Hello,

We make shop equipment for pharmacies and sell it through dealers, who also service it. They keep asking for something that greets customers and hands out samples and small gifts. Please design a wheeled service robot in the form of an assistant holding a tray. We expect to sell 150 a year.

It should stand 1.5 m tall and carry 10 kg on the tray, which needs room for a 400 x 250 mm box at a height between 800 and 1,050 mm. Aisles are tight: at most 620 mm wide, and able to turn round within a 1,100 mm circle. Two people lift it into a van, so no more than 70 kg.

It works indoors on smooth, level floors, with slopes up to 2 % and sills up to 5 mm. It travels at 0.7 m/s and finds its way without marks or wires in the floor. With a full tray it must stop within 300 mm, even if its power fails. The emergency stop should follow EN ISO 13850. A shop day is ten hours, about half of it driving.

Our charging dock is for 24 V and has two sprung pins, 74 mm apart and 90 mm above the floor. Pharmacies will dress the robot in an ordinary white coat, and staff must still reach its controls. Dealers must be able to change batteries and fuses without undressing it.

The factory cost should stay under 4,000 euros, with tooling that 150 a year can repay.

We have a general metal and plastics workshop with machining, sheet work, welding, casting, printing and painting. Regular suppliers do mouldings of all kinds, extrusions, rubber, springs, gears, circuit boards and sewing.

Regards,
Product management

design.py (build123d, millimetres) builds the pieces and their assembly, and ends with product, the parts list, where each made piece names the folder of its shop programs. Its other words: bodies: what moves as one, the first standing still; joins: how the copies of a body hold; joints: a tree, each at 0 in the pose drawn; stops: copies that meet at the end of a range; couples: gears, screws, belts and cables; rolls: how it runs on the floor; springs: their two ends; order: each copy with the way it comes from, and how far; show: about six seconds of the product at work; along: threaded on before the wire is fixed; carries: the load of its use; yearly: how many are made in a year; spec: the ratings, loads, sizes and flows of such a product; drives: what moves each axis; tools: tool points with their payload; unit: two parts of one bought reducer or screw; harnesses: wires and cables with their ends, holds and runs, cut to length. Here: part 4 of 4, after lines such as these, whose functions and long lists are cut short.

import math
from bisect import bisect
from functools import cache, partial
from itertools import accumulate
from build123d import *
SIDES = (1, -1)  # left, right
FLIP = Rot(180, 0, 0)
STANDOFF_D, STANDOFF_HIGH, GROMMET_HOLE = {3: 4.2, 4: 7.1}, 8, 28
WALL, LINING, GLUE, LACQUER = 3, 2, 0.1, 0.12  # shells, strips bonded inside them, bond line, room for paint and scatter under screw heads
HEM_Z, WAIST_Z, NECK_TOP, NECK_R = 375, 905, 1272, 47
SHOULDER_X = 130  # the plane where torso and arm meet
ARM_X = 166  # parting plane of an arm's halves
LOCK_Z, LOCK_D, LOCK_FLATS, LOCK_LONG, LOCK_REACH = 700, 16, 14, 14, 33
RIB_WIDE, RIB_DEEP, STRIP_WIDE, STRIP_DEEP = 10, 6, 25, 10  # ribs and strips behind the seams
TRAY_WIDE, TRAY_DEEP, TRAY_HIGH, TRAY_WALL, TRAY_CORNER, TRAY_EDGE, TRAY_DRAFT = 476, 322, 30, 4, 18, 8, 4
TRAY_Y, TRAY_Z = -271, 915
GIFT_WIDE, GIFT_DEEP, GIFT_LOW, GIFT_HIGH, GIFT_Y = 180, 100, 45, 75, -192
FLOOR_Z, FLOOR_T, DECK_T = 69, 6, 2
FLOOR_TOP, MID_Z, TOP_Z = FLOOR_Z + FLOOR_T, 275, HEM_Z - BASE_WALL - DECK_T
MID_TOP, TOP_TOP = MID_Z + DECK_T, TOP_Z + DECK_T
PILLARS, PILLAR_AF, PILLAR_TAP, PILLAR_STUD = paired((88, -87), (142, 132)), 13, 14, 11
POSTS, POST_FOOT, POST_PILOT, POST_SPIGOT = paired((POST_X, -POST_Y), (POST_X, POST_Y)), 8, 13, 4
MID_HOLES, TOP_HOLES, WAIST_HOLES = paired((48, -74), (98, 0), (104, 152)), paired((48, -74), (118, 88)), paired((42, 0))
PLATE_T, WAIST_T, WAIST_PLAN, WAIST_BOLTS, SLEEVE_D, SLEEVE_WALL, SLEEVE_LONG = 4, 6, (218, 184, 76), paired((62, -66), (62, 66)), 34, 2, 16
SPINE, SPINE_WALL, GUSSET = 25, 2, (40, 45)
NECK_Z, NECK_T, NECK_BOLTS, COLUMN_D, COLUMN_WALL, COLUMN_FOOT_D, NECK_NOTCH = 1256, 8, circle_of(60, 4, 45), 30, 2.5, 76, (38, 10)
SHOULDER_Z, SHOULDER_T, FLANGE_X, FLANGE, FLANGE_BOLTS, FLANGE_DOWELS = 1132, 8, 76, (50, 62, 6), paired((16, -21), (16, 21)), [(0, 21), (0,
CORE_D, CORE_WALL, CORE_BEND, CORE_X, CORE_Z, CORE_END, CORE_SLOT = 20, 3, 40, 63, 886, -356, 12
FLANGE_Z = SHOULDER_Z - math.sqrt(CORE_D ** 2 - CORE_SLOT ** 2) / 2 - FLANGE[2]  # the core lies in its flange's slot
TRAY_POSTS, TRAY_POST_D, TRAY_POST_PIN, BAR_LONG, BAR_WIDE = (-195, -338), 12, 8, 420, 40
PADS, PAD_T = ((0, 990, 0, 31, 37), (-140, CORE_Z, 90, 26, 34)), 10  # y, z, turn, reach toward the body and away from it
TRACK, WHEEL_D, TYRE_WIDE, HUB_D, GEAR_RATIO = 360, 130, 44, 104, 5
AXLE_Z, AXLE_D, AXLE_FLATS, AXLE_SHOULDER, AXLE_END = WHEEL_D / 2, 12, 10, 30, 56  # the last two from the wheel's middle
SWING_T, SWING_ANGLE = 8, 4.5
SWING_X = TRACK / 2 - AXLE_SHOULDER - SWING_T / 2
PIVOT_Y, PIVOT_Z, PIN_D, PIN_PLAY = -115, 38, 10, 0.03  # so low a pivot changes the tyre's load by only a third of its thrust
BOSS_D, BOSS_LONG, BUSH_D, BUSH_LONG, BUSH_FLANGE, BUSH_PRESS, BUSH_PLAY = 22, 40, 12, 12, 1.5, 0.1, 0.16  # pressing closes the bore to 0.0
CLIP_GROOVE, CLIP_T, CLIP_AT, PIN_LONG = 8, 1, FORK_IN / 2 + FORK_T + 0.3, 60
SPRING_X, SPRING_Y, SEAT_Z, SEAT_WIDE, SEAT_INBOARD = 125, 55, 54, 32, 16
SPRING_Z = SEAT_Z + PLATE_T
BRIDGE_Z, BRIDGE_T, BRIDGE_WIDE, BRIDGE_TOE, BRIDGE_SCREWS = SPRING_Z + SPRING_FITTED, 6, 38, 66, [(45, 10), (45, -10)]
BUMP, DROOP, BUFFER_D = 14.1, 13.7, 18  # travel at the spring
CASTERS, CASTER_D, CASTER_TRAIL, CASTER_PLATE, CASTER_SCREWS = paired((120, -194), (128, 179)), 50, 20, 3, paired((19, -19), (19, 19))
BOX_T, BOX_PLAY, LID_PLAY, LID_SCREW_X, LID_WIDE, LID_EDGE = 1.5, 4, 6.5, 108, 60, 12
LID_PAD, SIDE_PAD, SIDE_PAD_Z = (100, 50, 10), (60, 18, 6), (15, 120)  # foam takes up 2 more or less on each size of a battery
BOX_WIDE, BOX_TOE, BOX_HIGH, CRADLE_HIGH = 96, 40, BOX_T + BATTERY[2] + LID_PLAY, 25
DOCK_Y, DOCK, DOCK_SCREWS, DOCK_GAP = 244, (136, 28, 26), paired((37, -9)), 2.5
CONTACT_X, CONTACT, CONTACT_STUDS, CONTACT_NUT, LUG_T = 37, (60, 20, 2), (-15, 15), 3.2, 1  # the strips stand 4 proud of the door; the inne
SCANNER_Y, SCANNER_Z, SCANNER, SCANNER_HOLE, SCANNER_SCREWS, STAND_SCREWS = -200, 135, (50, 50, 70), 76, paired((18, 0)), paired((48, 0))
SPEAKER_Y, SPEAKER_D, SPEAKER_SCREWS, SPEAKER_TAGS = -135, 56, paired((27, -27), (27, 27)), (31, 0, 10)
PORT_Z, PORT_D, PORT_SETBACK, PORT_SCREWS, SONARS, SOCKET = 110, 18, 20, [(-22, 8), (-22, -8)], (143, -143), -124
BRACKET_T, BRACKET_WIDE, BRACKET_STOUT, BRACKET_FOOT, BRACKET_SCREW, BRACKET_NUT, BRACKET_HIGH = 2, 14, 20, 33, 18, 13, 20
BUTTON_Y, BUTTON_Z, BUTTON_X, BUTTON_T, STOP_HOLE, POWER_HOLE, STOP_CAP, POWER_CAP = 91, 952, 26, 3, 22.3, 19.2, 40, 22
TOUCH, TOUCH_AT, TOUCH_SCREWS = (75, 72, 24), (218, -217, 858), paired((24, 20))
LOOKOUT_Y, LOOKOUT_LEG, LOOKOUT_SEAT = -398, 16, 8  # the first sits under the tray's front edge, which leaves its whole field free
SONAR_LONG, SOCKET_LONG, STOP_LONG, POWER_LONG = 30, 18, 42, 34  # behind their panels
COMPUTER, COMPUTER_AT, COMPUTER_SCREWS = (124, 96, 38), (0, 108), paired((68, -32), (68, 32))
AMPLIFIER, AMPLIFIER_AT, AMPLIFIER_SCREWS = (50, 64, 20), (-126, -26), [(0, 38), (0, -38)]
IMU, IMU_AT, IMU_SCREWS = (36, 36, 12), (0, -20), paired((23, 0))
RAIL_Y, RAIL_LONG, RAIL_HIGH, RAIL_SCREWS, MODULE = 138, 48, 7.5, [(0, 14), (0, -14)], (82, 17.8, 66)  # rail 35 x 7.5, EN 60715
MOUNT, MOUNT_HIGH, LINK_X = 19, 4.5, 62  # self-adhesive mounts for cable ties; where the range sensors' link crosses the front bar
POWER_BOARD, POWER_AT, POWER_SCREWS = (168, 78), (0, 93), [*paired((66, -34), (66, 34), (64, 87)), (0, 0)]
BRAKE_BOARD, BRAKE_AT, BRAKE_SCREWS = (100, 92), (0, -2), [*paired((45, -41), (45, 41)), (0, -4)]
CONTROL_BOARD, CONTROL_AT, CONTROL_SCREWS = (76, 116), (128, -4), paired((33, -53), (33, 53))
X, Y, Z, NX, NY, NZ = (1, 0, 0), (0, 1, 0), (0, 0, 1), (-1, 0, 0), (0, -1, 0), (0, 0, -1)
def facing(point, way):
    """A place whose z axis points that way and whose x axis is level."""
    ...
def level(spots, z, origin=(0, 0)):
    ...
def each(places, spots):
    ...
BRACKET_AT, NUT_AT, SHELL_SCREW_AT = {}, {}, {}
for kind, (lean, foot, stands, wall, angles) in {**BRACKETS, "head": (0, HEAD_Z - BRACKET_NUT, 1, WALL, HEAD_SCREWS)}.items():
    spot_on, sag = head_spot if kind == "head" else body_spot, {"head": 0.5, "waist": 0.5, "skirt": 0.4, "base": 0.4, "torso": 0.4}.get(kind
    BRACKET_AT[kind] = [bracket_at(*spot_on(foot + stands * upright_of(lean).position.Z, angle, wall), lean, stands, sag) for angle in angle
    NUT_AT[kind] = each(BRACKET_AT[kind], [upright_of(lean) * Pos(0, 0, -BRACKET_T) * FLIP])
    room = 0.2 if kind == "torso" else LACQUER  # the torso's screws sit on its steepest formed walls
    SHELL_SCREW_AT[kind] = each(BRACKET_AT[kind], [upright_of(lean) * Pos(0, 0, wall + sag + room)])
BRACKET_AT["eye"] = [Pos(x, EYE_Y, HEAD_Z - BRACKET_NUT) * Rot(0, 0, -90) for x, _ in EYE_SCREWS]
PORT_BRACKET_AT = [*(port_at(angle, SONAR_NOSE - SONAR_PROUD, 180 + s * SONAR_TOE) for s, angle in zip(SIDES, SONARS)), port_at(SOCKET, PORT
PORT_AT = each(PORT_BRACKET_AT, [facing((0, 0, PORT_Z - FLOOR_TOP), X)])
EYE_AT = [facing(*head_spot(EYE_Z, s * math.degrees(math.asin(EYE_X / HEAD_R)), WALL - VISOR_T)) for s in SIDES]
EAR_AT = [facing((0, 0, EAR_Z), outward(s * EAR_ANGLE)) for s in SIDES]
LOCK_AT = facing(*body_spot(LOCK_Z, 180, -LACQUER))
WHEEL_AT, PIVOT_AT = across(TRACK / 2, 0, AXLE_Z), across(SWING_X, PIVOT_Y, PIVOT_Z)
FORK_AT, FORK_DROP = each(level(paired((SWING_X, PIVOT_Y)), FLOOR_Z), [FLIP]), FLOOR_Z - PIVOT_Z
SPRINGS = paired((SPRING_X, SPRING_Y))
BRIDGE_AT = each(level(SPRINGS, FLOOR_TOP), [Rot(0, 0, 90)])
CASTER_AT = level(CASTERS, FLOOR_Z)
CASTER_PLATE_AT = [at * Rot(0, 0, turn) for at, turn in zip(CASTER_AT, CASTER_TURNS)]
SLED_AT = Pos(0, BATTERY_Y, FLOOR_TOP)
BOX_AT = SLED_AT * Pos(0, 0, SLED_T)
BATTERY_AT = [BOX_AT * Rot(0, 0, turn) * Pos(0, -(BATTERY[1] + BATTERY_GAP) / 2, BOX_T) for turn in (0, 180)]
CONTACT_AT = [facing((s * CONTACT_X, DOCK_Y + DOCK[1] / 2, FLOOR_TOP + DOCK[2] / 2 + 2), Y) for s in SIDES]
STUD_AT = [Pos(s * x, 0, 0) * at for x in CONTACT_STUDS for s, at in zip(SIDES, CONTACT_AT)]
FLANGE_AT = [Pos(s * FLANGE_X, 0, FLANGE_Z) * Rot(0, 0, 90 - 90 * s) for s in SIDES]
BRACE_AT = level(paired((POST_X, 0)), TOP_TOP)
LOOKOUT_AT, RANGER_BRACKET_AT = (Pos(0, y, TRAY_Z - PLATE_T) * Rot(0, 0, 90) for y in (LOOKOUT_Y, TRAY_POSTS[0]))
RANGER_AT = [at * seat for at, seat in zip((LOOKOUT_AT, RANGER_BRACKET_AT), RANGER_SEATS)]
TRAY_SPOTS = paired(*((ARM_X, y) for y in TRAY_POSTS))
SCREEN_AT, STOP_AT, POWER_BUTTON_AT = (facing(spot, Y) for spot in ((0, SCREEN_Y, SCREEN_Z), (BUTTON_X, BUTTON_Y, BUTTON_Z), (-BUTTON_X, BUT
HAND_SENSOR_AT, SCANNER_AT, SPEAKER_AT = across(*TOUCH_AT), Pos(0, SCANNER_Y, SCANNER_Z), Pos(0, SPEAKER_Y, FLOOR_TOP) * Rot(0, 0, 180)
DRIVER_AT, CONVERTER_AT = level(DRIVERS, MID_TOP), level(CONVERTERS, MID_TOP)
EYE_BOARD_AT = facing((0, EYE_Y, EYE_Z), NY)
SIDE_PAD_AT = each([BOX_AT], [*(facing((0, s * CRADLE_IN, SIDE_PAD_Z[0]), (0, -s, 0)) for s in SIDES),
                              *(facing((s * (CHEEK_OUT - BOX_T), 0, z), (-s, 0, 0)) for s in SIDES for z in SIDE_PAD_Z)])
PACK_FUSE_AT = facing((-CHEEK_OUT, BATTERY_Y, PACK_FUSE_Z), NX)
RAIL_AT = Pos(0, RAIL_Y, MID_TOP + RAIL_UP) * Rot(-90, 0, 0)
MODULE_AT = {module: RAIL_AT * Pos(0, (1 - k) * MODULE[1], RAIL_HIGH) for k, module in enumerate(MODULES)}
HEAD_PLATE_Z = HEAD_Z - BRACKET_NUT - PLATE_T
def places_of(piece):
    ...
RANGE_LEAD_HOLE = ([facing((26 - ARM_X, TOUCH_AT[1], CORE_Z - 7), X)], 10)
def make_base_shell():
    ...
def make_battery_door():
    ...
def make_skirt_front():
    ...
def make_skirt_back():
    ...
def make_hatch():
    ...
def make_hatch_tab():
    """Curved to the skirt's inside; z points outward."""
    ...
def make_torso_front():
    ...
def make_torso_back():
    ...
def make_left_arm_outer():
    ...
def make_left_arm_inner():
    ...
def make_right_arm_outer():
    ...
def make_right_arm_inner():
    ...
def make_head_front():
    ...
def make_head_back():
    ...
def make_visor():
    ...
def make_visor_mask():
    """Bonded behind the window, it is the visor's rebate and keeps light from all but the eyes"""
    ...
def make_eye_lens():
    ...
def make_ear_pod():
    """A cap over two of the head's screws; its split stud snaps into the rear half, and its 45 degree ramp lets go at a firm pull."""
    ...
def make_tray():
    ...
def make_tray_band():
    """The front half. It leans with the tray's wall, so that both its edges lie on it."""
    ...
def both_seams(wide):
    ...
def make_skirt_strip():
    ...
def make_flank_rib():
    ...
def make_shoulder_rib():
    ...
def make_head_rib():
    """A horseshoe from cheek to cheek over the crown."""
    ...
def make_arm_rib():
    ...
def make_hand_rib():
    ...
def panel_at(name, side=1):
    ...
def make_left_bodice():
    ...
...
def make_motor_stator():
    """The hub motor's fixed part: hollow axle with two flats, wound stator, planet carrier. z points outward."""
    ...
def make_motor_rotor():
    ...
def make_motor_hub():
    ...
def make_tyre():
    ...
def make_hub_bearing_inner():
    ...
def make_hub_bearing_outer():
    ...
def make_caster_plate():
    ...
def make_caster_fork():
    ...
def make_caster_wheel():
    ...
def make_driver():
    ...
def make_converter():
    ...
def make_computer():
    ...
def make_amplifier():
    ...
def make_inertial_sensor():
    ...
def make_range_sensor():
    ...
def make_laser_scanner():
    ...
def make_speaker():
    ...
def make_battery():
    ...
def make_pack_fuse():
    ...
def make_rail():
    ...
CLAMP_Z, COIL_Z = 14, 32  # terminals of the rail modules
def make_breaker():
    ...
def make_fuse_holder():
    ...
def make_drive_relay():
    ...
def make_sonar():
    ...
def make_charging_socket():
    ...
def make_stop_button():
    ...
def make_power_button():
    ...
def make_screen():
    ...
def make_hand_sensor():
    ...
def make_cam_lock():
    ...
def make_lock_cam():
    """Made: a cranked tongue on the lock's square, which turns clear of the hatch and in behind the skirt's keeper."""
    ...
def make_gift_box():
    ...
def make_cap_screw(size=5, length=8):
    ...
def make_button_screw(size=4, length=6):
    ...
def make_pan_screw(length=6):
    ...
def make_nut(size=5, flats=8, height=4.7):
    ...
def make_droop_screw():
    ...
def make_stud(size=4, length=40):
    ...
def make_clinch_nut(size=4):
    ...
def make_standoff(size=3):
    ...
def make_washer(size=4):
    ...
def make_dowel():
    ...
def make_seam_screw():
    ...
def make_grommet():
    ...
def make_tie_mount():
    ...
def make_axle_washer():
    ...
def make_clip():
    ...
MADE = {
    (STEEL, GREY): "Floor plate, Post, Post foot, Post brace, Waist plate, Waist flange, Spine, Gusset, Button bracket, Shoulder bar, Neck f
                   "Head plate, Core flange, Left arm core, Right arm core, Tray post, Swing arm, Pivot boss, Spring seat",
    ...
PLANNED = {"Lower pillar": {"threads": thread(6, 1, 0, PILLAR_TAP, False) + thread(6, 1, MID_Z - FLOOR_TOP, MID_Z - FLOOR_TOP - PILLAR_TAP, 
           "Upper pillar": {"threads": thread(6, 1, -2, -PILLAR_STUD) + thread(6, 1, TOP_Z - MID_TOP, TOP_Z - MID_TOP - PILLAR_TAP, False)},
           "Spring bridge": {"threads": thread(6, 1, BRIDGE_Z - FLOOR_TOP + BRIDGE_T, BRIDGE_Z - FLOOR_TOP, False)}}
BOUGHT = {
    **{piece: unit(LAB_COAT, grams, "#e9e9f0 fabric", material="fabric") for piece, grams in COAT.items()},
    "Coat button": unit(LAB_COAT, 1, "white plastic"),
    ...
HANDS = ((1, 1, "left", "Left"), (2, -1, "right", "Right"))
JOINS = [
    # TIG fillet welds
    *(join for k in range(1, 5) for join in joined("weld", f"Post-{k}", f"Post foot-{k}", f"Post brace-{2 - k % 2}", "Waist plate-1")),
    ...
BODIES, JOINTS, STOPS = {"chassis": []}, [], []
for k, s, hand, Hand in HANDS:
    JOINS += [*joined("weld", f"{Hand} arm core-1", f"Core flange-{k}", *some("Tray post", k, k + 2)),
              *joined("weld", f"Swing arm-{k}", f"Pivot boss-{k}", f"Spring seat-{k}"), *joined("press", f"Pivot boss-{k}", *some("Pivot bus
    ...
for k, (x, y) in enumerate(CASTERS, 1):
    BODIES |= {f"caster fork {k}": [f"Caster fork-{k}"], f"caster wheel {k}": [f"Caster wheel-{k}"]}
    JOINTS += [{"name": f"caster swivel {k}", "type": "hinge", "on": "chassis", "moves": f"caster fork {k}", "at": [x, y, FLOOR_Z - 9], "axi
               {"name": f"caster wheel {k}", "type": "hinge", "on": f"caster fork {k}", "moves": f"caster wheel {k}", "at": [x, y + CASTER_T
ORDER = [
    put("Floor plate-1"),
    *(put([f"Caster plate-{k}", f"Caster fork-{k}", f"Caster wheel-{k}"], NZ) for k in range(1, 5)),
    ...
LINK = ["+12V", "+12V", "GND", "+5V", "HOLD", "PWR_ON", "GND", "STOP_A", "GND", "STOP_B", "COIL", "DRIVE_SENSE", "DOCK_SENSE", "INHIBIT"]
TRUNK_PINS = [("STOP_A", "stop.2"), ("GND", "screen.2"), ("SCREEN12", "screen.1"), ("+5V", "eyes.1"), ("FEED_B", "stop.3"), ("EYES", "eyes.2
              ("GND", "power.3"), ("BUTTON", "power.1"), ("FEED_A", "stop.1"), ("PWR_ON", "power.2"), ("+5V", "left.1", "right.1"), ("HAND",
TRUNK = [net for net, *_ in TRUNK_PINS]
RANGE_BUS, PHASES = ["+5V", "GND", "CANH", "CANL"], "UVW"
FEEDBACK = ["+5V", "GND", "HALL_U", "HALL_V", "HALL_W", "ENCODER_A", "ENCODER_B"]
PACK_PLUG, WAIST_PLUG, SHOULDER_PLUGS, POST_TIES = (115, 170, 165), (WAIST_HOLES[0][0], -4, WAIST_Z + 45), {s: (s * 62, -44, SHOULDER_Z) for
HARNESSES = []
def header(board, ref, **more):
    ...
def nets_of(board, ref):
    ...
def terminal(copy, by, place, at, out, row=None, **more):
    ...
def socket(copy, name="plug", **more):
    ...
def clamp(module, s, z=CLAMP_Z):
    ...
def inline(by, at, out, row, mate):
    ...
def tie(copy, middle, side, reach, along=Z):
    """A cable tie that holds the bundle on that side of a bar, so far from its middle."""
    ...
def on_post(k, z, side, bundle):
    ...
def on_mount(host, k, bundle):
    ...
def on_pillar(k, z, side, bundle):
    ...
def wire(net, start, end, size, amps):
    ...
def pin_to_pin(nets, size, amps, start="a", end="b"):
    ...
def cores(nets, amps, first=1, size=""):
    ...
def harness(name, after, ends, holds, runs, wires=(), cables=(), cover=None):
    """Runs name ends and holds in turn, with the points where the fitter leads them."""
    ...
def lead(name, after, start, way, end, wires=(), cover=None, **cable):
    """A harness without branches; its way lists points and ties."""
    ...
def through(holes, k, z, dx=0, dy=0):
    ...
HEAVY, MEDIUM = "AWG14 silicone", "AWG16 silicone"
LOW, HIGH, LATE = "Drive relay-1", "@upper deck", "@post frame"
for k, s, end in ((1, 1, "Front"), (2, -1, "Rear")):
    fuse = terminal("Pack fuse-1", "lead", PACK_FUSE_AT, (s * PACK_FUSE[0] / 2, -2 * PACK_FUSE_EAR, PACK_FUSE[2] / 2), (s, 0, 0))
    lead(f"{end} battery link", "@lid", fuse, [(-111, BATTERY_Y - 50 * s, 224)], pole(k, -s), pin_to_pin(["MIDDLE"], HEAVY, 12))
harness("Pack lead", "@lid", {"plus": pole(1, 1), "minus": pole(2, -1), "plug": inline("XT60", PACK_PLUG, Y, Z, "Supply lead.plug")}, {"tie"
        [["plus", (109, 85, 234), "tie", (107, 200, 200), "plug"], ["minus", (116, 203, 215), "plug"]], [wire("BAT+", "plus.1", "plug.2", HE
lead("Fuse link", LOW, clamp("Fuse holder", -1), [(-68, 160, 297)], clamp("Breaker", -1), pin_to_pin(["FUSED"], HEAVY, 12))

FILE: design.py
harness("Supply lead", LOW, {"plug": inline("XT60", PACK_PLUG, NY, Z, "Pack lead.plug") | {"after": "@pack"}, "fuse": clamp("Fuse holder", 1), "breaker": clamp("Breaker", 1),
                             "board": header("Power", "J1", keyed="pins on the board, where the relay's has sockets")}, {"tie": on_pillar(3, 222, NX, 6.5)},
        [["plug", (122, 136, 180), "tie"], ["tie", through(MID_HOLES, 5, MID_Z, -1, 3), (85, 158, 302), "fuse"], ["tie", through(MID_HOLES, 5, MID_Z, -3, -3), (82, 138, 322), (52, 126, 342), "board"],
         ["board", (52, 132, 346), (78, 156, 320), "breaker"]],
        [wire("BAT+", "plug.2", "fuse.1", HEAVY, 12), wire("GND", "plug.1", "board.1", HEAVY, 12), wire("+24V", "breaker.1", "board.2", HEAVY, 12)])

harness("Relay lead", LOW, {"board": header("Power", "J2"), "in": clamp("Drive relay", 1), "out": clamp("Drive relay", -1)}, {},
        [["board", (s * 12, 132, 346), (s * 42, 150, 352), (s * 62, 159, 334), end] for s, end in zip(SIDES, ("in", "out"))],
        [wire("+24V", "board.2", "in.1", HEAVY, 10), wire("DRIVE24", "board.1", "out.1", HEAVY, 10)])
harness("Coil lead", LOW, {"board": header("Power", "J8"), "plus": clamp("Drive relay", -1, COIL_Z), "minus": clamp("Drive relay", 1, COIL_Z)}, {},
        [["board", (-34, 120, 330), (-36, 168, 342), (-57, 177, 334), "plus"], ["board", (-30, 120, 338), (-5, 165, 344), (40, 177, 342), (57, 177, 332), "minus"]],
        [wire("RELAY_A", "board.1", "plus.1", "AWG22", 0.1), wire("COIL", "board.2", "minus.1", "AWG22", 0.1)])
harness("Charge lead", LOW, {"board": header("Power", "J7", keyed="red housing"), "socket": terminal("Charging socket-1", "solder", PORT_AT[2], (0, 0, -SOCKET_LONG), NZ, X, pitch=4),
                             **{f"dock {k}": terminal(f"Contact stud-{k}", "ring M4", at, (0, 0, -DOCK[1] - CONTACT_NUT), Y, NZ, after="@dock") for k, at in enumerate(STUD_AT[:2], 1)}},
        {"tie": on_pillar(4, 205, NY, 7), "low tie": on_pillar(4, 160, X, 5.5)},
        [["board", (-66, 130, 326), (-94, 144, 305), through(MID_HOLES, 6, MID_Z, 0, -4), (-130, 119, 246), "tie"], ["tie", (-160, 122, 125), "socket"],
         ["tie", (-132, 122, 183), "low tie"], *(["low tie", (-115, 160, 134), (-98, 218, 130), (-60, 225, 130), f"dock {k}"] for k in (1, 2))],
        [wire(net, f"board.{pin}", end, *(("AWG22", 0.01) if net == "INHIBIT" else ("AWG18", 3)))
         for pin, (net, end) in enumerate(zip(nets_of("Power", "J7"), ("socket.1", "socket.2", "socket.3", "dock 2.1", "dock 1.1")), 1)], cover="braid")
for k, s, hand, Hand in HANDS:
    driver, phases = f"Driver-{k}", nets_of("Brake", f"J{k}")
    lead(f"{Hand} driver supply", LOW, header("Power", f"J{2 + k}"), [(s * 70, 85, 350), on_mount("Upper deck-1", 3 + k, 5.5) | {"after": HIGH}, (s * 158, 52, 350)], socket(driver, "supply"), pin_to_pin(nets_of("Power", f"J{2 + k}"), MEDIUM, 5))
    lead(f"{Hand} converter lead", LOW, header("Power", f"J{4 + k}"), [(s * 88, 90, 328)], socket(("Converter 12 V-1", "Converter 5 V-1")[k - 1]),
         pin_to_pin(nets_of("Power", f"J{4 + k}"), *(("AWG20", 2.5), ("AWG22", 0.5))[k - 1]))
    harness(f"{Hand} motor lead", LATE, {"axle": terminal(f"Motor stator-{k}", "lead", WHEEL_AT[k - 1], (0, 0, -AXLE_END), NZ),
                                         "motor": header("Brake", f"J{k}", fitted_in_place=True, keyed="marked left and right"), "sensors": socket(driver, "sensors", fitted_in_place=True),
                                         "strip": {"by": "strip", "at": through(MID_HOLES, 2 + k, MID_TOP + 20), "along": Z}}, {"tie": on_post(k, 195, Y, 7)},
            [["axle", (s * 80, -5, 95), "tie", through(MID_HOLES, 2 + k, MID_Z), "strip"], ["strip", (s * 70, 6, 332), "motor"], ["strip", (s * 130, 8, 338), "sensors"]],
            [*(wire(net, f"strip.{pin}", f"motor.{pin}", "AWG18 silicone", 6) for pin, net in enumerate(phases, 1)),
             *(wire(net, f"strip.{pin + 3}", f"sensors.{pin}", "AWG26", 0.05) for pin, net in enumerate(FEEDBACK, 1))],
            [{"kind": "10x0.14 flex motor cable", "d": 6.5, "from": "axle", "to": "strip", "cores": cores(phases, 6, size=" 1 mm2") + cores(FEEDBACK, 0.05, 4)}])
    lead(f"{Hand} phase lead", LOW, header("Brake", f"J{k + 2}", keyed="marked left and right"), [(s * 62, -14, 342), (s * 145, -13, 346)], socket(driver, "motor"),
         pin_to_pin(nets_of("Brake", f"J{k + 2}"), "AWG18 silicone", 6))
    lead(f"{Hand} sonar lead", f"Port nut-{k}", terminal(f"Sonar-{k}", "lead", PORT_AT[k - 1], (0, 0, -SONAR_LONG), NZ),
         [(s * 170, 138, 140), on_pillar(2 + k, 205, Y, 3.5), through(MID_HOLES, 4 + k, MID_Z, 7 * s, 2), (s * 120, 125, 325), through(TOP_HOLES, 2 + k, TOP_Z, 5 * s, 5),
          *([(142, 60, 410)] if s > 0 else [(-108, 50, 398), on_mount("Upper deck-1", 2, 3.5), on_mount("Upper deck-1", 3, 3.5), (78, 14, 408)])],
         header("Control", f"J{4 + k}", keyed="marked left and right"), kind="4x0.14 cable", d=3.2, cores=cores(nets_of("Control", f"J{4 + k}"), 0.02))
lead("Brake lead", LOW, header("Power", "J10"), [(-18, 50, 318)], header("Brake", "J5"), pin_to_pin(nets_of("Brake", "J5"), "AWG24", 0.07))
lead("Board link", HIGH, header("Power", "J9"), [(45, 65, 335), (100, 74, 345), through(TOP_HOLES, 3, TOP_Z, -2, -3), (122, 66, 415)], header("Control", "J1"), pin_to_pin(LINK, "AWG22", 0.7), "braid")
lead("CAN lead", HIGH, header("Control", "J3"), [(85, -66, 410), through(TOP_HOLES, 1, TOP_Z, 5), (90, -68, 340), (160, -56, 342)], socket("Driver-1", "can in"),
     pin_to_pin(nets_of("Control", "J3"), "AWG24", 0.05), "twisted")
lead("CAN link", LATE, socket("Driver-1", "can out"), [(132, -54, 322), *(on_mount("Middle deck-1", k, 3.2) for k in (1, 2, 3)), (-132, -54, 322)], socket("Driver-2", "can in"),
     pin_to_pin(nets_of("Control", "J3"), "AWG24", 0.05), "twisted")
lead("Computer supply", HIGH, header("Control", "J2"), [(99, 55, 422), (104, 95, 402)], socket("Computer-1", "supply"), pin_to_pin(nets_of("Control", "J2"), "AWG20", 1.5))
lead("Control cable", HIGH, header("Control", "J9", out=Z), [(152, 50, 452), (142, 112, 410)], socket("Computer-1", "control"), kind="USB cable", d=4, amps=0.1)
lead("Scanner cable", LATE, socket("Laser scanner-1"), [(30, -103, 150), on_post(1, 215, NY, 4.5), through(MID_HOLES, 1, MID_Z), through(TOP_HOLES, 1, TOP_Z, -4), (34, -40, 408)],
     socket("Computer-1", "scanner"), kind="USB cable", d=4, amps=0.5)
lead("Inertial sensor lead", HIGH, header("Control", "J7"), [(80, -20, 408), (25, -18, 410)], socket("Inertial sensor-1"), pin_to_pin(nets_of("Control", "J7"), "AWG24", 0.02))
lead("Amplifier supply", LATE, header("Control", "J8"), [(70, -54, 402), on_mount("Upper deck-1", 1, 3.4), (-75, -54, 412)], socket("Amplifier-1", "supply"), pin_to_pin(nets_of("Control", "J8"), "AWG22", 0.3))
lead("Audio cable", HIGH, socket("Computer-1", "audio"), [(-138, 95, 408), (-138, 25, 445)], socket("Amplifier-1", "audio"), kind="screened audio cable", d=3, amps=0.01)
lead("Speaker lead", HIGH, terminal("Speaker-1", "spade 2.8", SPEAKER_AT, SPEAKER_TAGS, X, Y, pitch=8),
     [(-75, -120, 100), on_pillar(2, 170, NY, 3.5), (-62, -92, 230), through(MID_HOLES, 2, MID_Z), through(TOP_HOLES, 2, TOP_Z), (-90, -66, 425)], socket("Amplifier-1", "speaker"),
     pin_to_pin(["SPEAKER+", "SPEAKER-"], "AWG22", 0.9), "twisted")
lead("Trunk", LATE, header("Control", "J4"), [*(on_post(3, z, NY, 8) for z in POST_TIES), through(WAIST_HOLES, 1, WAIST_Z)], inline("Micro-Fit 2x7", WAIST_PLUG, NZ, Y, "Torso harness.waist"),
     pin_to_pin(TRUNK, "AWG22", 0.7), "braid")
lead("Network cable", "Screen-1", socket("Computer-1", "screen"), [(-36, 6, 425), *(on_post(4, z, NY, 5.5) for z in POST_TIES), through(WAIST_HOLES, 2, WAIST_Z), (-66, 6, 1005)],
     socket("Screen-1", "net"), kind="Cat6", d=5, amps=0.01)
harness("Torso harness", "@head bracket",
        {"waist": inline("Micro-Fit 2x7", WAIST_PLUG, Z, Y, "Trunk.b"), "screen": socket("Screen-1", "supply"), "eyes": header("Eye", "J1"),
         **{hand: inline("JST SM 3", SHOULDER_PLUGS[s], (-s, 0, 0), Z, f"{Hand} hand lead.a") for _, s, hand, Hand in HANDS},
         "power": terminal("Power button-1", "solder", POWER_BUTTON_AT, (0, 0, -POWER_LONG), NZ, X, pitch=4), "stop": terminal("Stop button-1", "ferrule", STOP_AT, (0, 0, -STOP_LONG), NZ, X, pitch=5)},
        {"belt": tie("Spine-1", (0, 0, 1005), NY, SPINE / 2 + 2.7), "chest": on_mount("Spine-1", 1, 4.8),
         "collar": tie("Spine-1", (0, 0, 1200), X, SPINE / 2 + 2.2), "neck": tie("Neck column-1", (0, 0, 1310), X, COLUMN_D / 2 + 2.2)},
        [["waist", (55, 15, 1010), "screen"], ["waist", (36, 14, 985), (28, 28, 962), "stop"], ["waist", (22, 20, 995), (-20, 32, 970), "power"], ["waist", (22, -24, 978), "belt", "chest"],
         *(["chest", (s * 10, -40, 1108), hand] for _, s, hand, _ in HANDS), ["chest", (-2, -37, 1114), (12, -20, 1160), "collar", (NECK_NOTCH[0], 0, NECK_Z), (NECK_NOTCH[0], 0, NECK_Z + 12), "neck", (12, -45, 1338), (2, -100, 1340), "eyes"]],
        [wire(net, f"waist.{pin}", end, *(("AWG22", 0.7) if end.startswith("screen") else ("AWG26", 0.03) if len(ends) > 1 else ("AWG24", 0.15)))  # two AWG26 fill one crimp
         for pin, (net, *ends) in enumerate(TRUNK_PINS, 1) for end in ends], cover="braid")


def on_core(Hand, s, turn, bundle):
    """Two ties before the upper arm's core and one under the forearm's, turned so many degrees away from the body."""
    aside, ahead, reach = s * math.sin(math.radians(turn)), -math.cos(math.radians(turn)), (CORE_D + bundle) / 2
    return [*(tie(f"{Hand} arm core-1", (s * ARM_X, 0, z), (aside, ahead, 0), reach) for z in (1060, 945)), tie(f"{Hand} arm core-1", (s * ARM_X, -100, CORE_Z), (aside, 0, ahead), reach, Y)]


# Each hand lead lies in a conduit, through which a new one can be drawn without opening the bonded arm
for k, s, hand, Hand in HANDS:
    *upper, lower = on_core(Hand, s, 10, 6.8)
    lead(f"{Hand} hand lead", f"Forearm pad-{k}", inline("JST SM 3", SHOULDER_PLUGS[s], (s, 0, 0), Z, f"Torso harness.{hand}"),
         [(s * 100, -42, SHOULDER_Z), (s * SHOULDER_X, -22, SHOULDER_Z - 8), *upper, (s * (ARM_X + 18), -45, CORE_Z + 4), lower,
          (s * ARM_X, TOUCH_AT[1] + 14, CORE_Z - 16), (s * ARM_X, TOUCH_AT[1], CORE_Z - 32), (s * (ARM_X + 20), TOUCH_AT[1], CORE_Z - 54)],
         socket(f"Hand sensor-{k}", after="@rear bar", fitted_in_place=True), pin_to_pin(["+5V", "GND", "HAND"], "AWG24", 0.03), "conduit 4")
RANGE_PLUG, RANGE_CABLE = (*SHOULDER_PLUGS[-1][:2], SHOULDER_Z - 20), dict(kind="4x0.14 cable, two twisted pairs", d=3.4, cores=cores(RANGE_BUS, 0.16))
lead("Range trunk", "Screen-1", header("Control", "J11"),
     [(120, -45, 440), on_post(1, POST_TIES[0], Y, 3.8), *(on_post(2, z, Y, 3.8) for z in POST_TIES[1:]), through(WAIST_HOLES, 2, WAIST_Z, 5, -7), tie("Spine-1", (0, 0, 990), NX, SPINE / 2 + 1.9), (-22, -40, 1080)],
     inline("JST SM 4", RANGE_PLUG, X, Z, "Range lead.a"), **RANGE_CABLE)
*upper, lower = on_core("Right", -1, -20, 3.8)
lead("Range lead", "Forearm pad-2", inline("JST SM 4", RANGE_PLUG, NX, Z, "Range trunk.b"),
     [(-104, -42, RANGE_PLUG[2]), (-SHOULDER_X, -24, RANGE_PLUG[2] - 4), *upper, (16 - ARM_X, -45, CORE_Z + 4), lower,
      (6 - ARM_X, TOUCH_AT[1] + 28, CORE_Z - 14), tuple(RANGE_LEAD_HOLE[0][0].position), (-85, TRAY_POSTS[0], CORE_Z + 4)],
     socket("Range sensor-2", "right", after="@rear bar", fitted_in_place=True), **RANGE_CABLE)
lead("Range link", "@front bar", socket("Range sensor-2", "left"), [(LINK_X, TRAY_POSTS[0] - 15, CORE_Z + 14), on_mount("Tray bar-2", 1, 3.8), (LINK_X, LOOKOUT_Y + 10, CORE_Z + 17)],
     socket("Range sensor-1", "left"), **RANGE_CABLE)


if __name__ == "__main__":
    def copies(piece, places):
        return [place * piece for place in places]

    def behind(places, depth):
        return each(places, [Pos(0, 0, -depth) * FLIP])

    upper_pads, forearm_pads = ([Pos(s * ARM_X, y, z) * Rot(turn, 0, 0) * Rot(0, 90 - 90 * s, 0) * Pos(0, 0, -PAD_T / 2) for s in SIDES] for y, z, turn, *_ in PADS)
    arm_seams = [Plane.YZ.offset(s * ARM_X - RIB_WIDE / 2).location for s in SIDES]
    bearings = each(WHEEL_AT, [Pos(0, 0, z) for z in HUB_BEARINGS])
    assembly = Compound(children=[
        Pos(0, 0, FLOOR_Z) * make_floor_plate(),  # Floor plate-1
        Pos(0, 0, MID_Z) * make_middle_deck(),  # Middle deck-1
        Pos(0, 0, TOP_Z) * make_upper_deck(),  # Upper deck-1
        *copies(make_lower_pillar(), level(PILLARS, FLOOR_TOP)),  # Lower pillar
        *copies(make_upper_pillar(), level(PILLARS, MID_TOP)),  # Upper pillar
        *copies(make_post_foot(), level(POSTS, FLOOR_TOP)),  # Post foot
        *copies(make_post(), level(POSTS, FLOOR_TOP + POST_FOOT)),  # Post
        *copies(make_post_brace(), BRACE_AT),  # Post brace
        Pos(0, 0, WAIST_Z - WAIST_T) * make_waist_plate(),  # Waist plate-1
        Pos(0, 0, WAIST_Z) * make_waist_flange(),  # Waist flange-1
        *copies(make_waist_sleeve(), level(WAIST_HOLES, WAIST_Z - SLEEVE_LONG / 2)),  # Waist sleeve
        Pos(0, 0, WAIST_Z + WAIST_T) * make_spine(),  # Spine-1
        *copies(make_gusset(), [facing((-s * PLATE_T / 2, s * SPINE / 2, WAIST_Z + WAIST_T), (s, 0, 0)) for s in SIDES]),  # Gusset
        Pos(0, 0, FLANGE_Z - SHOULDER_T) * make_shoulder_bar(),  # Shoulder bar-1
        Pos(0, 0, NECK_Z) * make_neck_flange(),  # Neck flange-1
        SCREEN_AT * make_screen_bracket(),  # Screen bracket-1
        Pos(0, 0, NECK_Z + NECK_T) * make_column_foot(),  # Column foot-1
        Pos(0, 0, NECK_Z + NECK_T + PLATE_T) * make_neck_column(),  # Neck column-1
        Pos(0, 0, HEAD_PLATE_Z) * make_head_plate(),  # Head plate-1
        *copies(make_core_flange(), FLANGE_AT),  # Core flange
        Pos(CORE_X, 0, SHOULDER_Z) * make_left_arm_core(),  # Left arm core-1
        Pos(-CORE_X, 0, SHOULDER_Z) * make_right_arm_core(),  # Right arm core-1
        *copies(make_tray_post(), level(TRAY_SPOTS, CORE_Z + CORE_D / 2)),  # Tray post
        *copies(make_upper_arm_pad(), upper_pads),  # Upper arm pad
        *copies(make_forearm_pad(), forearm_pads),  # Forearm pad
        *copies(make_tray_bar(), [Pos(0, y, TRAY_Z - PLATE_T) for y in TRAY_POSTS]),  # Tray bar
        *copies(make_pivot_fork(), FORK_AT),  # Pivot fork
        *copies(make_pivot_pin(), PIVOT_AT),  # Pivot pin
        *copies(make_pivot_boss(), PIVOT_AT),  # Pivot boss
        *copies(make_pivot_bush(), each(PIVOT_AT, [turn * Pos(0, 0, BOSS_LONG / 2) for turn in (Rot(), FLIP)])),  # Pivot bush
        *copies(make_clip(), each(PIVOT_AT, [Rot(0, turn, 180) * Pos(0, 0, CLIP_AT) for turn in (0, 180)])),  # Clip
        *copies(make_swing_arm(), [facing((s * SWING_X - SWING_T / 2, PIVOT_Y, PIVOT_Z), X) for s in SIDES]),  # Swing arm
        *copies(make_spring_seat(), [Pos(s * SPRING_X, SPRING_Y, SEAT_Z) * Rot(0, 0, 90 - 90 * s) for s in SIDES]),  # Spring seat
        *copies(make_spring(), level(SPRINGS, SPRING_Z)),  # Spring
        *copies(make_bump_stop(), level(SPRINGS, SPRING_Z + BUMP)),  # Bump stop
        *copies(make_spring_bridge(), BRIDGE_AT),  # Spring bridge
        *copies(make_droop_screw(), level(SPRINGS, BRIDGE_Z + BRIDGE_T)),  # Droop screw
        *copies(make_nut(6, 10, 7), behind(level(SPRINGS, SEAT_Z), DROOP)),  # Droop nut
        *copies(make_motor_stator(), WHEEL_AT),  # Motor stator
        *copies(make_motor_rotor(), WHEEL_AT),  # Motor rotor
        *copies(make_motor_hub(), WHEEL_AT),  # Motor hub
        *copies(make_tyre(), WHEEL_AT),  # Tyre
        *copies(make_hub_bearing_inner(), bearings),  # Hub bearing inner
        *copies(make_hub_bearing_outer(), bearings),  # Hub bearing outer
        *copies(make_axle_washer(), behind(WHEEL_AT, AXLE_SHOULDER + SWING_T)),  # Axle washer
        *copies(make_nut(AXLE_D, 18, 14.4), behind(WHEEL_AT, AXLE_SHOULDER + SWING_T + 2.5)),  # Axle nut
        *copies(make_caster_plate(), CASTER_PLATE_AT),  # Caster plate
        *copies(make_caster_fork(), CASTER_AT),  # Caster fork
        *copies(make_caster_wheel(), [facing((x, y + CASTER_TRAIL, CASTER_D / 2), X) for x, y in CASTERS]),  # Caster wheel
        SLED_AT * make_battery_sled(),  # Battery sled-1
        BOX_AT * Rot(0, 0, 90) * make_battery_cradle(),  # Battery cradle-1
        *copies(make_battery_cheek(), [BOX_AT * Rot(0, 0, turn) for turn in (0, 180)]),  # Battery cheek
        PACK_FUSE_AT * Pos(0, 0, -BOX_T) * make_stud(5, 12),  # Fuse stud-1
        PACK_FUSE_AT * make_pack_fuse(),  # Pack fuse-1
        PACK_FUSE_AT * Pos(0, 0, BRACKET_T) * make_nut(5, 8, 6.2),  # Fuse nut-1
        *copies(make_battery(), BATTERY_AT),  # Battery
        BOX_AT * Pos(0, 0, BOX_HIGH) * Rot(0, 0, 90) * make_battery_lid(),  # Battery lid-1
        BOX_AT * Pos(0, 0, BOX_HIGH - LID_PAD[2]) * make_lid_pad(),  # Lid pad-1
        *copies(make_side_pad(), SIDE_PAD_AT),  # Side pad
        Pos(0, DOCK_Y, FLOOR_TOP) * make_dock_block(),  # Dock block-1
        *copies(make_dock_contact(), CONTACT_AT),  # Dock contact
        *copies(make_stud(4, 40), behind(STUD_AT, -CONTACT[2])),  # Contact stud
        *copies(make_nut(4, 7, CONTACT_NUT), behind(STUD_AT, DOCK[1]) + behind(STUD_AT[:2], DOCK[1] + CONTACT_NUT + LUG_T)),  # Contact nut
        *copies(make_port_bracket(), PORT_BRACKET_AT),  # Port bracket
        *copies(make_sonar(), PORT_AT[:2]),  # Sonar
        PORT_AT[2] * make_charging_socket(),  # Charging socket-1
        *copies(make_nut(PORT_D, 24, 4), behind(PORT_AT, BRACKET_T)),  # Port nut
        Pos(0, SCANNER_Y, FLOOR_TOP) * make_scanner_stand(),  # Scanner stand-1
        SCANNER_AT * make_laser_scanner(),  # Laser scanner-1
        SPEAKER_AT * make_speaker(),  # Speaker-1
        *copies(make_driver(), DRIVER_AT),  # Driver
        CONVERTER_AT[0] * make_converter(),  # Converter 12 V-1
        CONVERTER_AT[1] * make_converter(),  # Converter 5 V-1
        Pos(0, RAIL_Y, MID_TOP) * Rot(0, 0, 90) * make_rail_bracket(),  # Rail bracket-1
        RAIL_AT * make_rail(),  # Rail-1
        MODULE_AT["Drive relay"] * make_drive_relay(),  # Drive relay-1
        MODULE_AT["Breaker"] * make_breaker(),  # Breaker-1
        MODULE_AT["Fuse holder"] * make_fuse_holder(),  # Fuse holder-1
        Pos(*POWER_AT, MID_Z + STANDOFF_HIGH) * make_power_board(),  # Power board-1
        Pos(*BRAKE_AT, MID_Z + STANDOFF_HIGH) * make_brake_board(),  # Brake board-1
        Pos(*CONTROL_AT, TOP_Z + STANDOFF_HIGH) * make_control_board(),  # Control board-1
        EYE_BOARD_AT * make_eye_board(),  # Eye board-1
        Pos(*COMPUTER_AT, TOP_TOP) * make_computer(),  # Computer-1
        Pos(*AMPLIFIER_AT, TOP_TOP) * make_amplifier(),  # Amplifier-1
        Pos(*IMU_AT, TOP_TOP) * make_inertial_sensor(),  # Inertial sensor-1
        SCREEN_AT * make_screen(),  # Screen-1
        Pos(0, BUTTON_Y, WAIST_Z + WAIST_T) * Rot(90, 0, 0) * make_button_bracket(),  # Button bracket-1
        STOP_AT * make_stop_button(),  # Stop button-1
        *copies(make_nut(22, 27, 5), behind([STOP_AT], BUTTON_T)),  # Stop button nut
        POWER_BUTTON_AT * make_power_button(),  # Power button-1
        *copies(make_nut(19, 22, 3), behind([POWER_BUTTON_AT], BUTTON_T)),  # Power button nut
        *copies(make_sensor_hanger(), [Pos(s * TOUCH_AT[0], TOUCH_AT[1], TRAY_Z - PLATE_T) * Rot(0, 0, 90 - 90 * s) for s in SIDES]),  # Sensor hanger
        *copies(make_hand_sensor(), HAND_SENSOR_AT),  # Hand sensor
        LOOKOUT_AT * make_lookout_bracket(),  # Lookout bracket-1
        RANGER_BRACKET_AT * make_range_bracket(),  # Range bracket-1
        *copies(make_range_sensor(), RANGER_AT),  # Range sensor
        Pos() * make_base_shell(),  # Base shell-1
        Pos() * make_battery_door(),  # Battery door-1
        Pos() * make_skirt_front(),  # Skirt front-1
        Pos() * make_skirt_back(),  # Skirt back-1
        *copies(make_skirt_strip(), both_seams(STRIP_WIDE)),  # Skirt strip
        Pos() * make_hatch(),  # Hatch-1
        *copies(make_hatch_tab(), places_of("Hatch tab")),  # Hatch tab
        LOCK_AT * make_cam_lock(),  # Cam lock-1
        *copies(make_nut(LOCK_D, 19, 3), behind([LOCK_AT], WALL + LACQUER + 0.3)),  # Lock nut
        LOCK_AT * Pos(0, 0, -LOCK_LONG) * Rot(0, 0, 90) * make_lock_cam(),  # Lock cam-1
        Pos() * make_torso_front(),  # Torso front-1
        Pos() * make_torso_back(),  # Torso back-1
        *copies(make_flank_rib(), both_seams(RIB_WIDE)),  # Flank rib
        *copies(make_shoulder_rib(), both_seams(RIB_WIDE)),  # Shoulder rib
        *copies(make_arm_rib(), arm_seams),  # Arm rib
        *copies(make_hand_rib(), arm_seams),  # Hand rib
        Pos() * make_left_arm_outer(),  # Left arm outer-1
        Pos() * make_left_arm_inner(),  # Left arm inner-1
        Pos() * make_right_arm_outer(),  # Right arm outer-1
        Pos() * make_right_arm_inner(),  # Right arm inner-1
        Pos() * make_head_front(),  # Head front-1
        Pos() * make_head_back(),  # Head back-1
        both_seams(RIB_WIDE)[0] * make_head_rib(),  # Head rib-1
        Pos() * make_visor(),  # Visor-1
        Pos() * make_visor_mask(),  # Visor mask-1
        *copies(make_eye_lens(), EYE_AT),  # Eye lens
        *copies(make_ear_pod(), EAR_AT),  # Ear pod
        Pos(0, TRAY_Y, TRAY_Z) * make_tray(),  # Tray-1
        *copies(make_tray_band(), [Pos(0, TRAY_Y, TRAY_Z) * Rot(0, 0, turn) for turn in (0, 180)]),  # Tray band
        Pos(0, GIFT_Y, TRAY_Z + TRAY_WALL) * make_gift_box(),  # Gift box-1
        panel_at("bodice") * make_left_bodice(),  # Left bodice-1
        panel_at("bodice", -1) * make_right_bodice(),  # Right bodice-1
        panel_at("lapel") * make_left_lapel(),  # Left lapel-1
        panel_at("lapel", -1) * make_right_lapel(),  # Right lapel-1
        panel_at("tail") * make_left_coat_tail(),  # Left coat tail-1
        panel_at("tail", -1) * make_right_coat_tail(),  # Right coat tail-1
        panel_at("back") * make_coat_back(),  # Coat back-1
        panel_at("yoke") * make_coat_yoke(),  # Coat yoke-1
        panel_at("collar") * make_coat_collar(),  # Coat collar-1
        panel_at("collar end") * make_left_collar_end(),  # Left collar end-1
        panel_at("collar end", -1) * make_right_collar_end(),  # Right collar end-1
        panel_at("top binding") * make_top_binding(),  # Top binding-1
        panel_at("bottom binding") * make_bottom_binding(),  # Bottom binding-1
        panel_at("side binding") * make_left_binding(),  # Left binding-1
        panel_at("side binding", -1) * make_right_binding(),  # Right binding-1
        panel_at("pocket") * make_coat_pocket(),  # Coat pocket-1
        panel_at("welt") * make_pocket_welt(),  # Pocket welt-1
        panel_at("placket") * make_coat_placket(),  # Coat placket-1
        COAT_BUTTON_AT * make_coat_button(),  # Coat button-1
        Pos() * make_left_undersleeve(),  # Left undersleeve-1
        Pos() * make_right_undersleeve(),  # Right undersleeve-1
        Pos() * make_neckerchief(),  # Neckerchief-1
        panel_at("scarf") * make_scarf(),  # Scarf-1

        *copies(make_base_bracket(), BRACKET_AT["base"]),  # Base bracket
        *copies(make_sill_bracket(), BRACKET_AT["sill"]),  # Sill bracket
        *copies(make_skirt_bracket(), places_of("Skirt bracket")),  # Skirt bracket
        *copies(make_waist_bracket(), BRACKET_AT["waist"]),  # Waist bracket
        *copies(make_square_bracket(), places_of("Square bracket")),  # Square bracket
        *copies(make_cap_screw(4, 30), places_of("Cap screw M4x30")),  # Cap screw M4x30
        *copies(make_cap_screw(5, 8), places_of("Cap screw M5x8")),  # Cap screw M5x8
        *copies(make_cap_screw(5, 10), places_of("Cap screw M5x10")),  # Cap screw M5x10
        *copies(make_cap_screw(5, 12), places_of("Cap screw M5x12")),  # Cap screw M5x12
        *copies(make_cap_screw(6, 12), places_of("Cap screw M6x12")),  # Cap screw M6x12
        *copies(make_cap_screw(8, 20), places_of("Cap screw M8x20")),  # Cap screw M8x20
        *copies(make_pan_screw(6), places_of("Pan screw M3x6")),  # Pan screw M3x6
        *copies(make_pan_screw(8), places_of("Pan screw M3x8")),  # Pan screw M3x8
        *copies(make_button_screw(4, 6), places_of("Button screw M4x6")),  # Button screw M4x6
        *copies(make_button_screw(4, 8), places_of("Button screw M4x8")),  # Button screw M4x8
        *copies(make_button_screw(4, 10), places_of("Button screw M4x10")),  # Button screw M4x10
        *copies(make_button_screw(5, 16), places_of("Button screw M5x16")),  # Button screw M5x16
        *copies(make_clinch_nut(3), places_of("Clinch nut M3")),  # Clinch nut M3
        *copies(make_clinch_nut(4), places_of("Clinch nut M4")),  # Clinch nut M4
        *copies(make_standoff(3), places_of("Standoff M3")),  # Standoff M3
        *copies(make_standoff(4), places_of("Standoff M4")),  # Standoff M4
        *copies(make_washer(4), places_of("Washer M4")),  # Washer M4
        *copies(make_washer(8), places_of("Washer M8")),  # Washer M8
        *copies(make_washer("wide"), places_of("Wide washer")),  # Wide washer
        *copies(make_dowel(), places_of("Dowel")),  # Dowel
        *copies(make_seam_screw(), places_of("Seam screw")),  # Seam screw
        *copies(make_grommet(), places_of("Grommet")),  # Grommet
        *copies(make_tie_mount(), places_of("Tie mount")),  # Tie mount
    ])

product = {
    "name": "Tray-carrying pharmacy service robot",
    "yearly": 150,
    "pieces": {**{piece: {"folder": piece.lower().replace(" ", "_"), "material": material, "finish": finish, **PLANNED.get(piece, {})} for (material, finish), pieces in MADE.items() for piece in pieces.split(", ")}, **BOUGHT},
    "bodies": BODIES,
    "joins": JOINS,
    "joints": JOINTS,
    "stops": STOPS,
    # The sun on the rotor drives the ring in the hub through planets on the fixed carrier, whose teeth are left undrawn
    "couples": [{"follows": f"{hand} rotor", "drive": f"{hand} wheel", "ratio": -GEAR_RATIO, "between": [f"Motor rotor-{k}", f"Motor hub-{k}"], "unit": True} for k, _, hand, _ in HANDS],
    "drives": [{"joint": f"{hand} wheel", "by": [f"Motor stator-{k}", f"Motor rotor-{k}"], "rated": 4, "peak": 8, "speed": 630, "brake": False} for k, _, hand, _ in HANDS],
    "springs": [{"copy": f"Spring-{k}", "from": ["chassis", [s * SPRING_X, SPRING_Y, BRIDGE_Z]], "to": [f"{hand} swing arm", [s * SPRING_X, SPRING_Y, SPRING_Z]]} for k, s, hand, _ in HANDS],
    "rolls": {"along": NY, "wheels": [*([f"{hand} wheel", f"Tyre-{k}"] for k, _, hand, _ in HANDS), *([f"caster wheel {k}", f"Caster wheel-{k}"] for k in range(1, 5))]},
    "tools": [{"on": "Tray-1", "at": [0, TRAY_Y, TRAY_Z + TRAY_WALL], "payload_kg": 10}],
    "carries": [{"on": ["Tray-1"], "newtons": 100}],
    "harnesses": HARNESSES,
    "order": ORDER,
    "show": [{"move": {"roll": 400}, "seconds": 1, "steady": True},
             *({"move": {"roll": far, "left suspension": lift, "right suspension": lift}, "seconds": 0.25, "steady": True} for far, lift in ((500, SWING_ANGLE - 0.5), (600, 0))),
             {"move": {"roll": 900}, "seconds": 0.75, "steady": True}, {"light": True, "seconds": 1.5},
             {"move": {"roll": 800, **{f"caster swivel {k}": 180 for k in range(1, 5)}}, "seconds": 1, "steady": True}, {"move": {"roll": 650}, "seconds": 1.5, "steady": True}],
    "spec": {"size": [None, None, 1500], "grams": 56000, "volts": 24, "run_hours": 10},
}
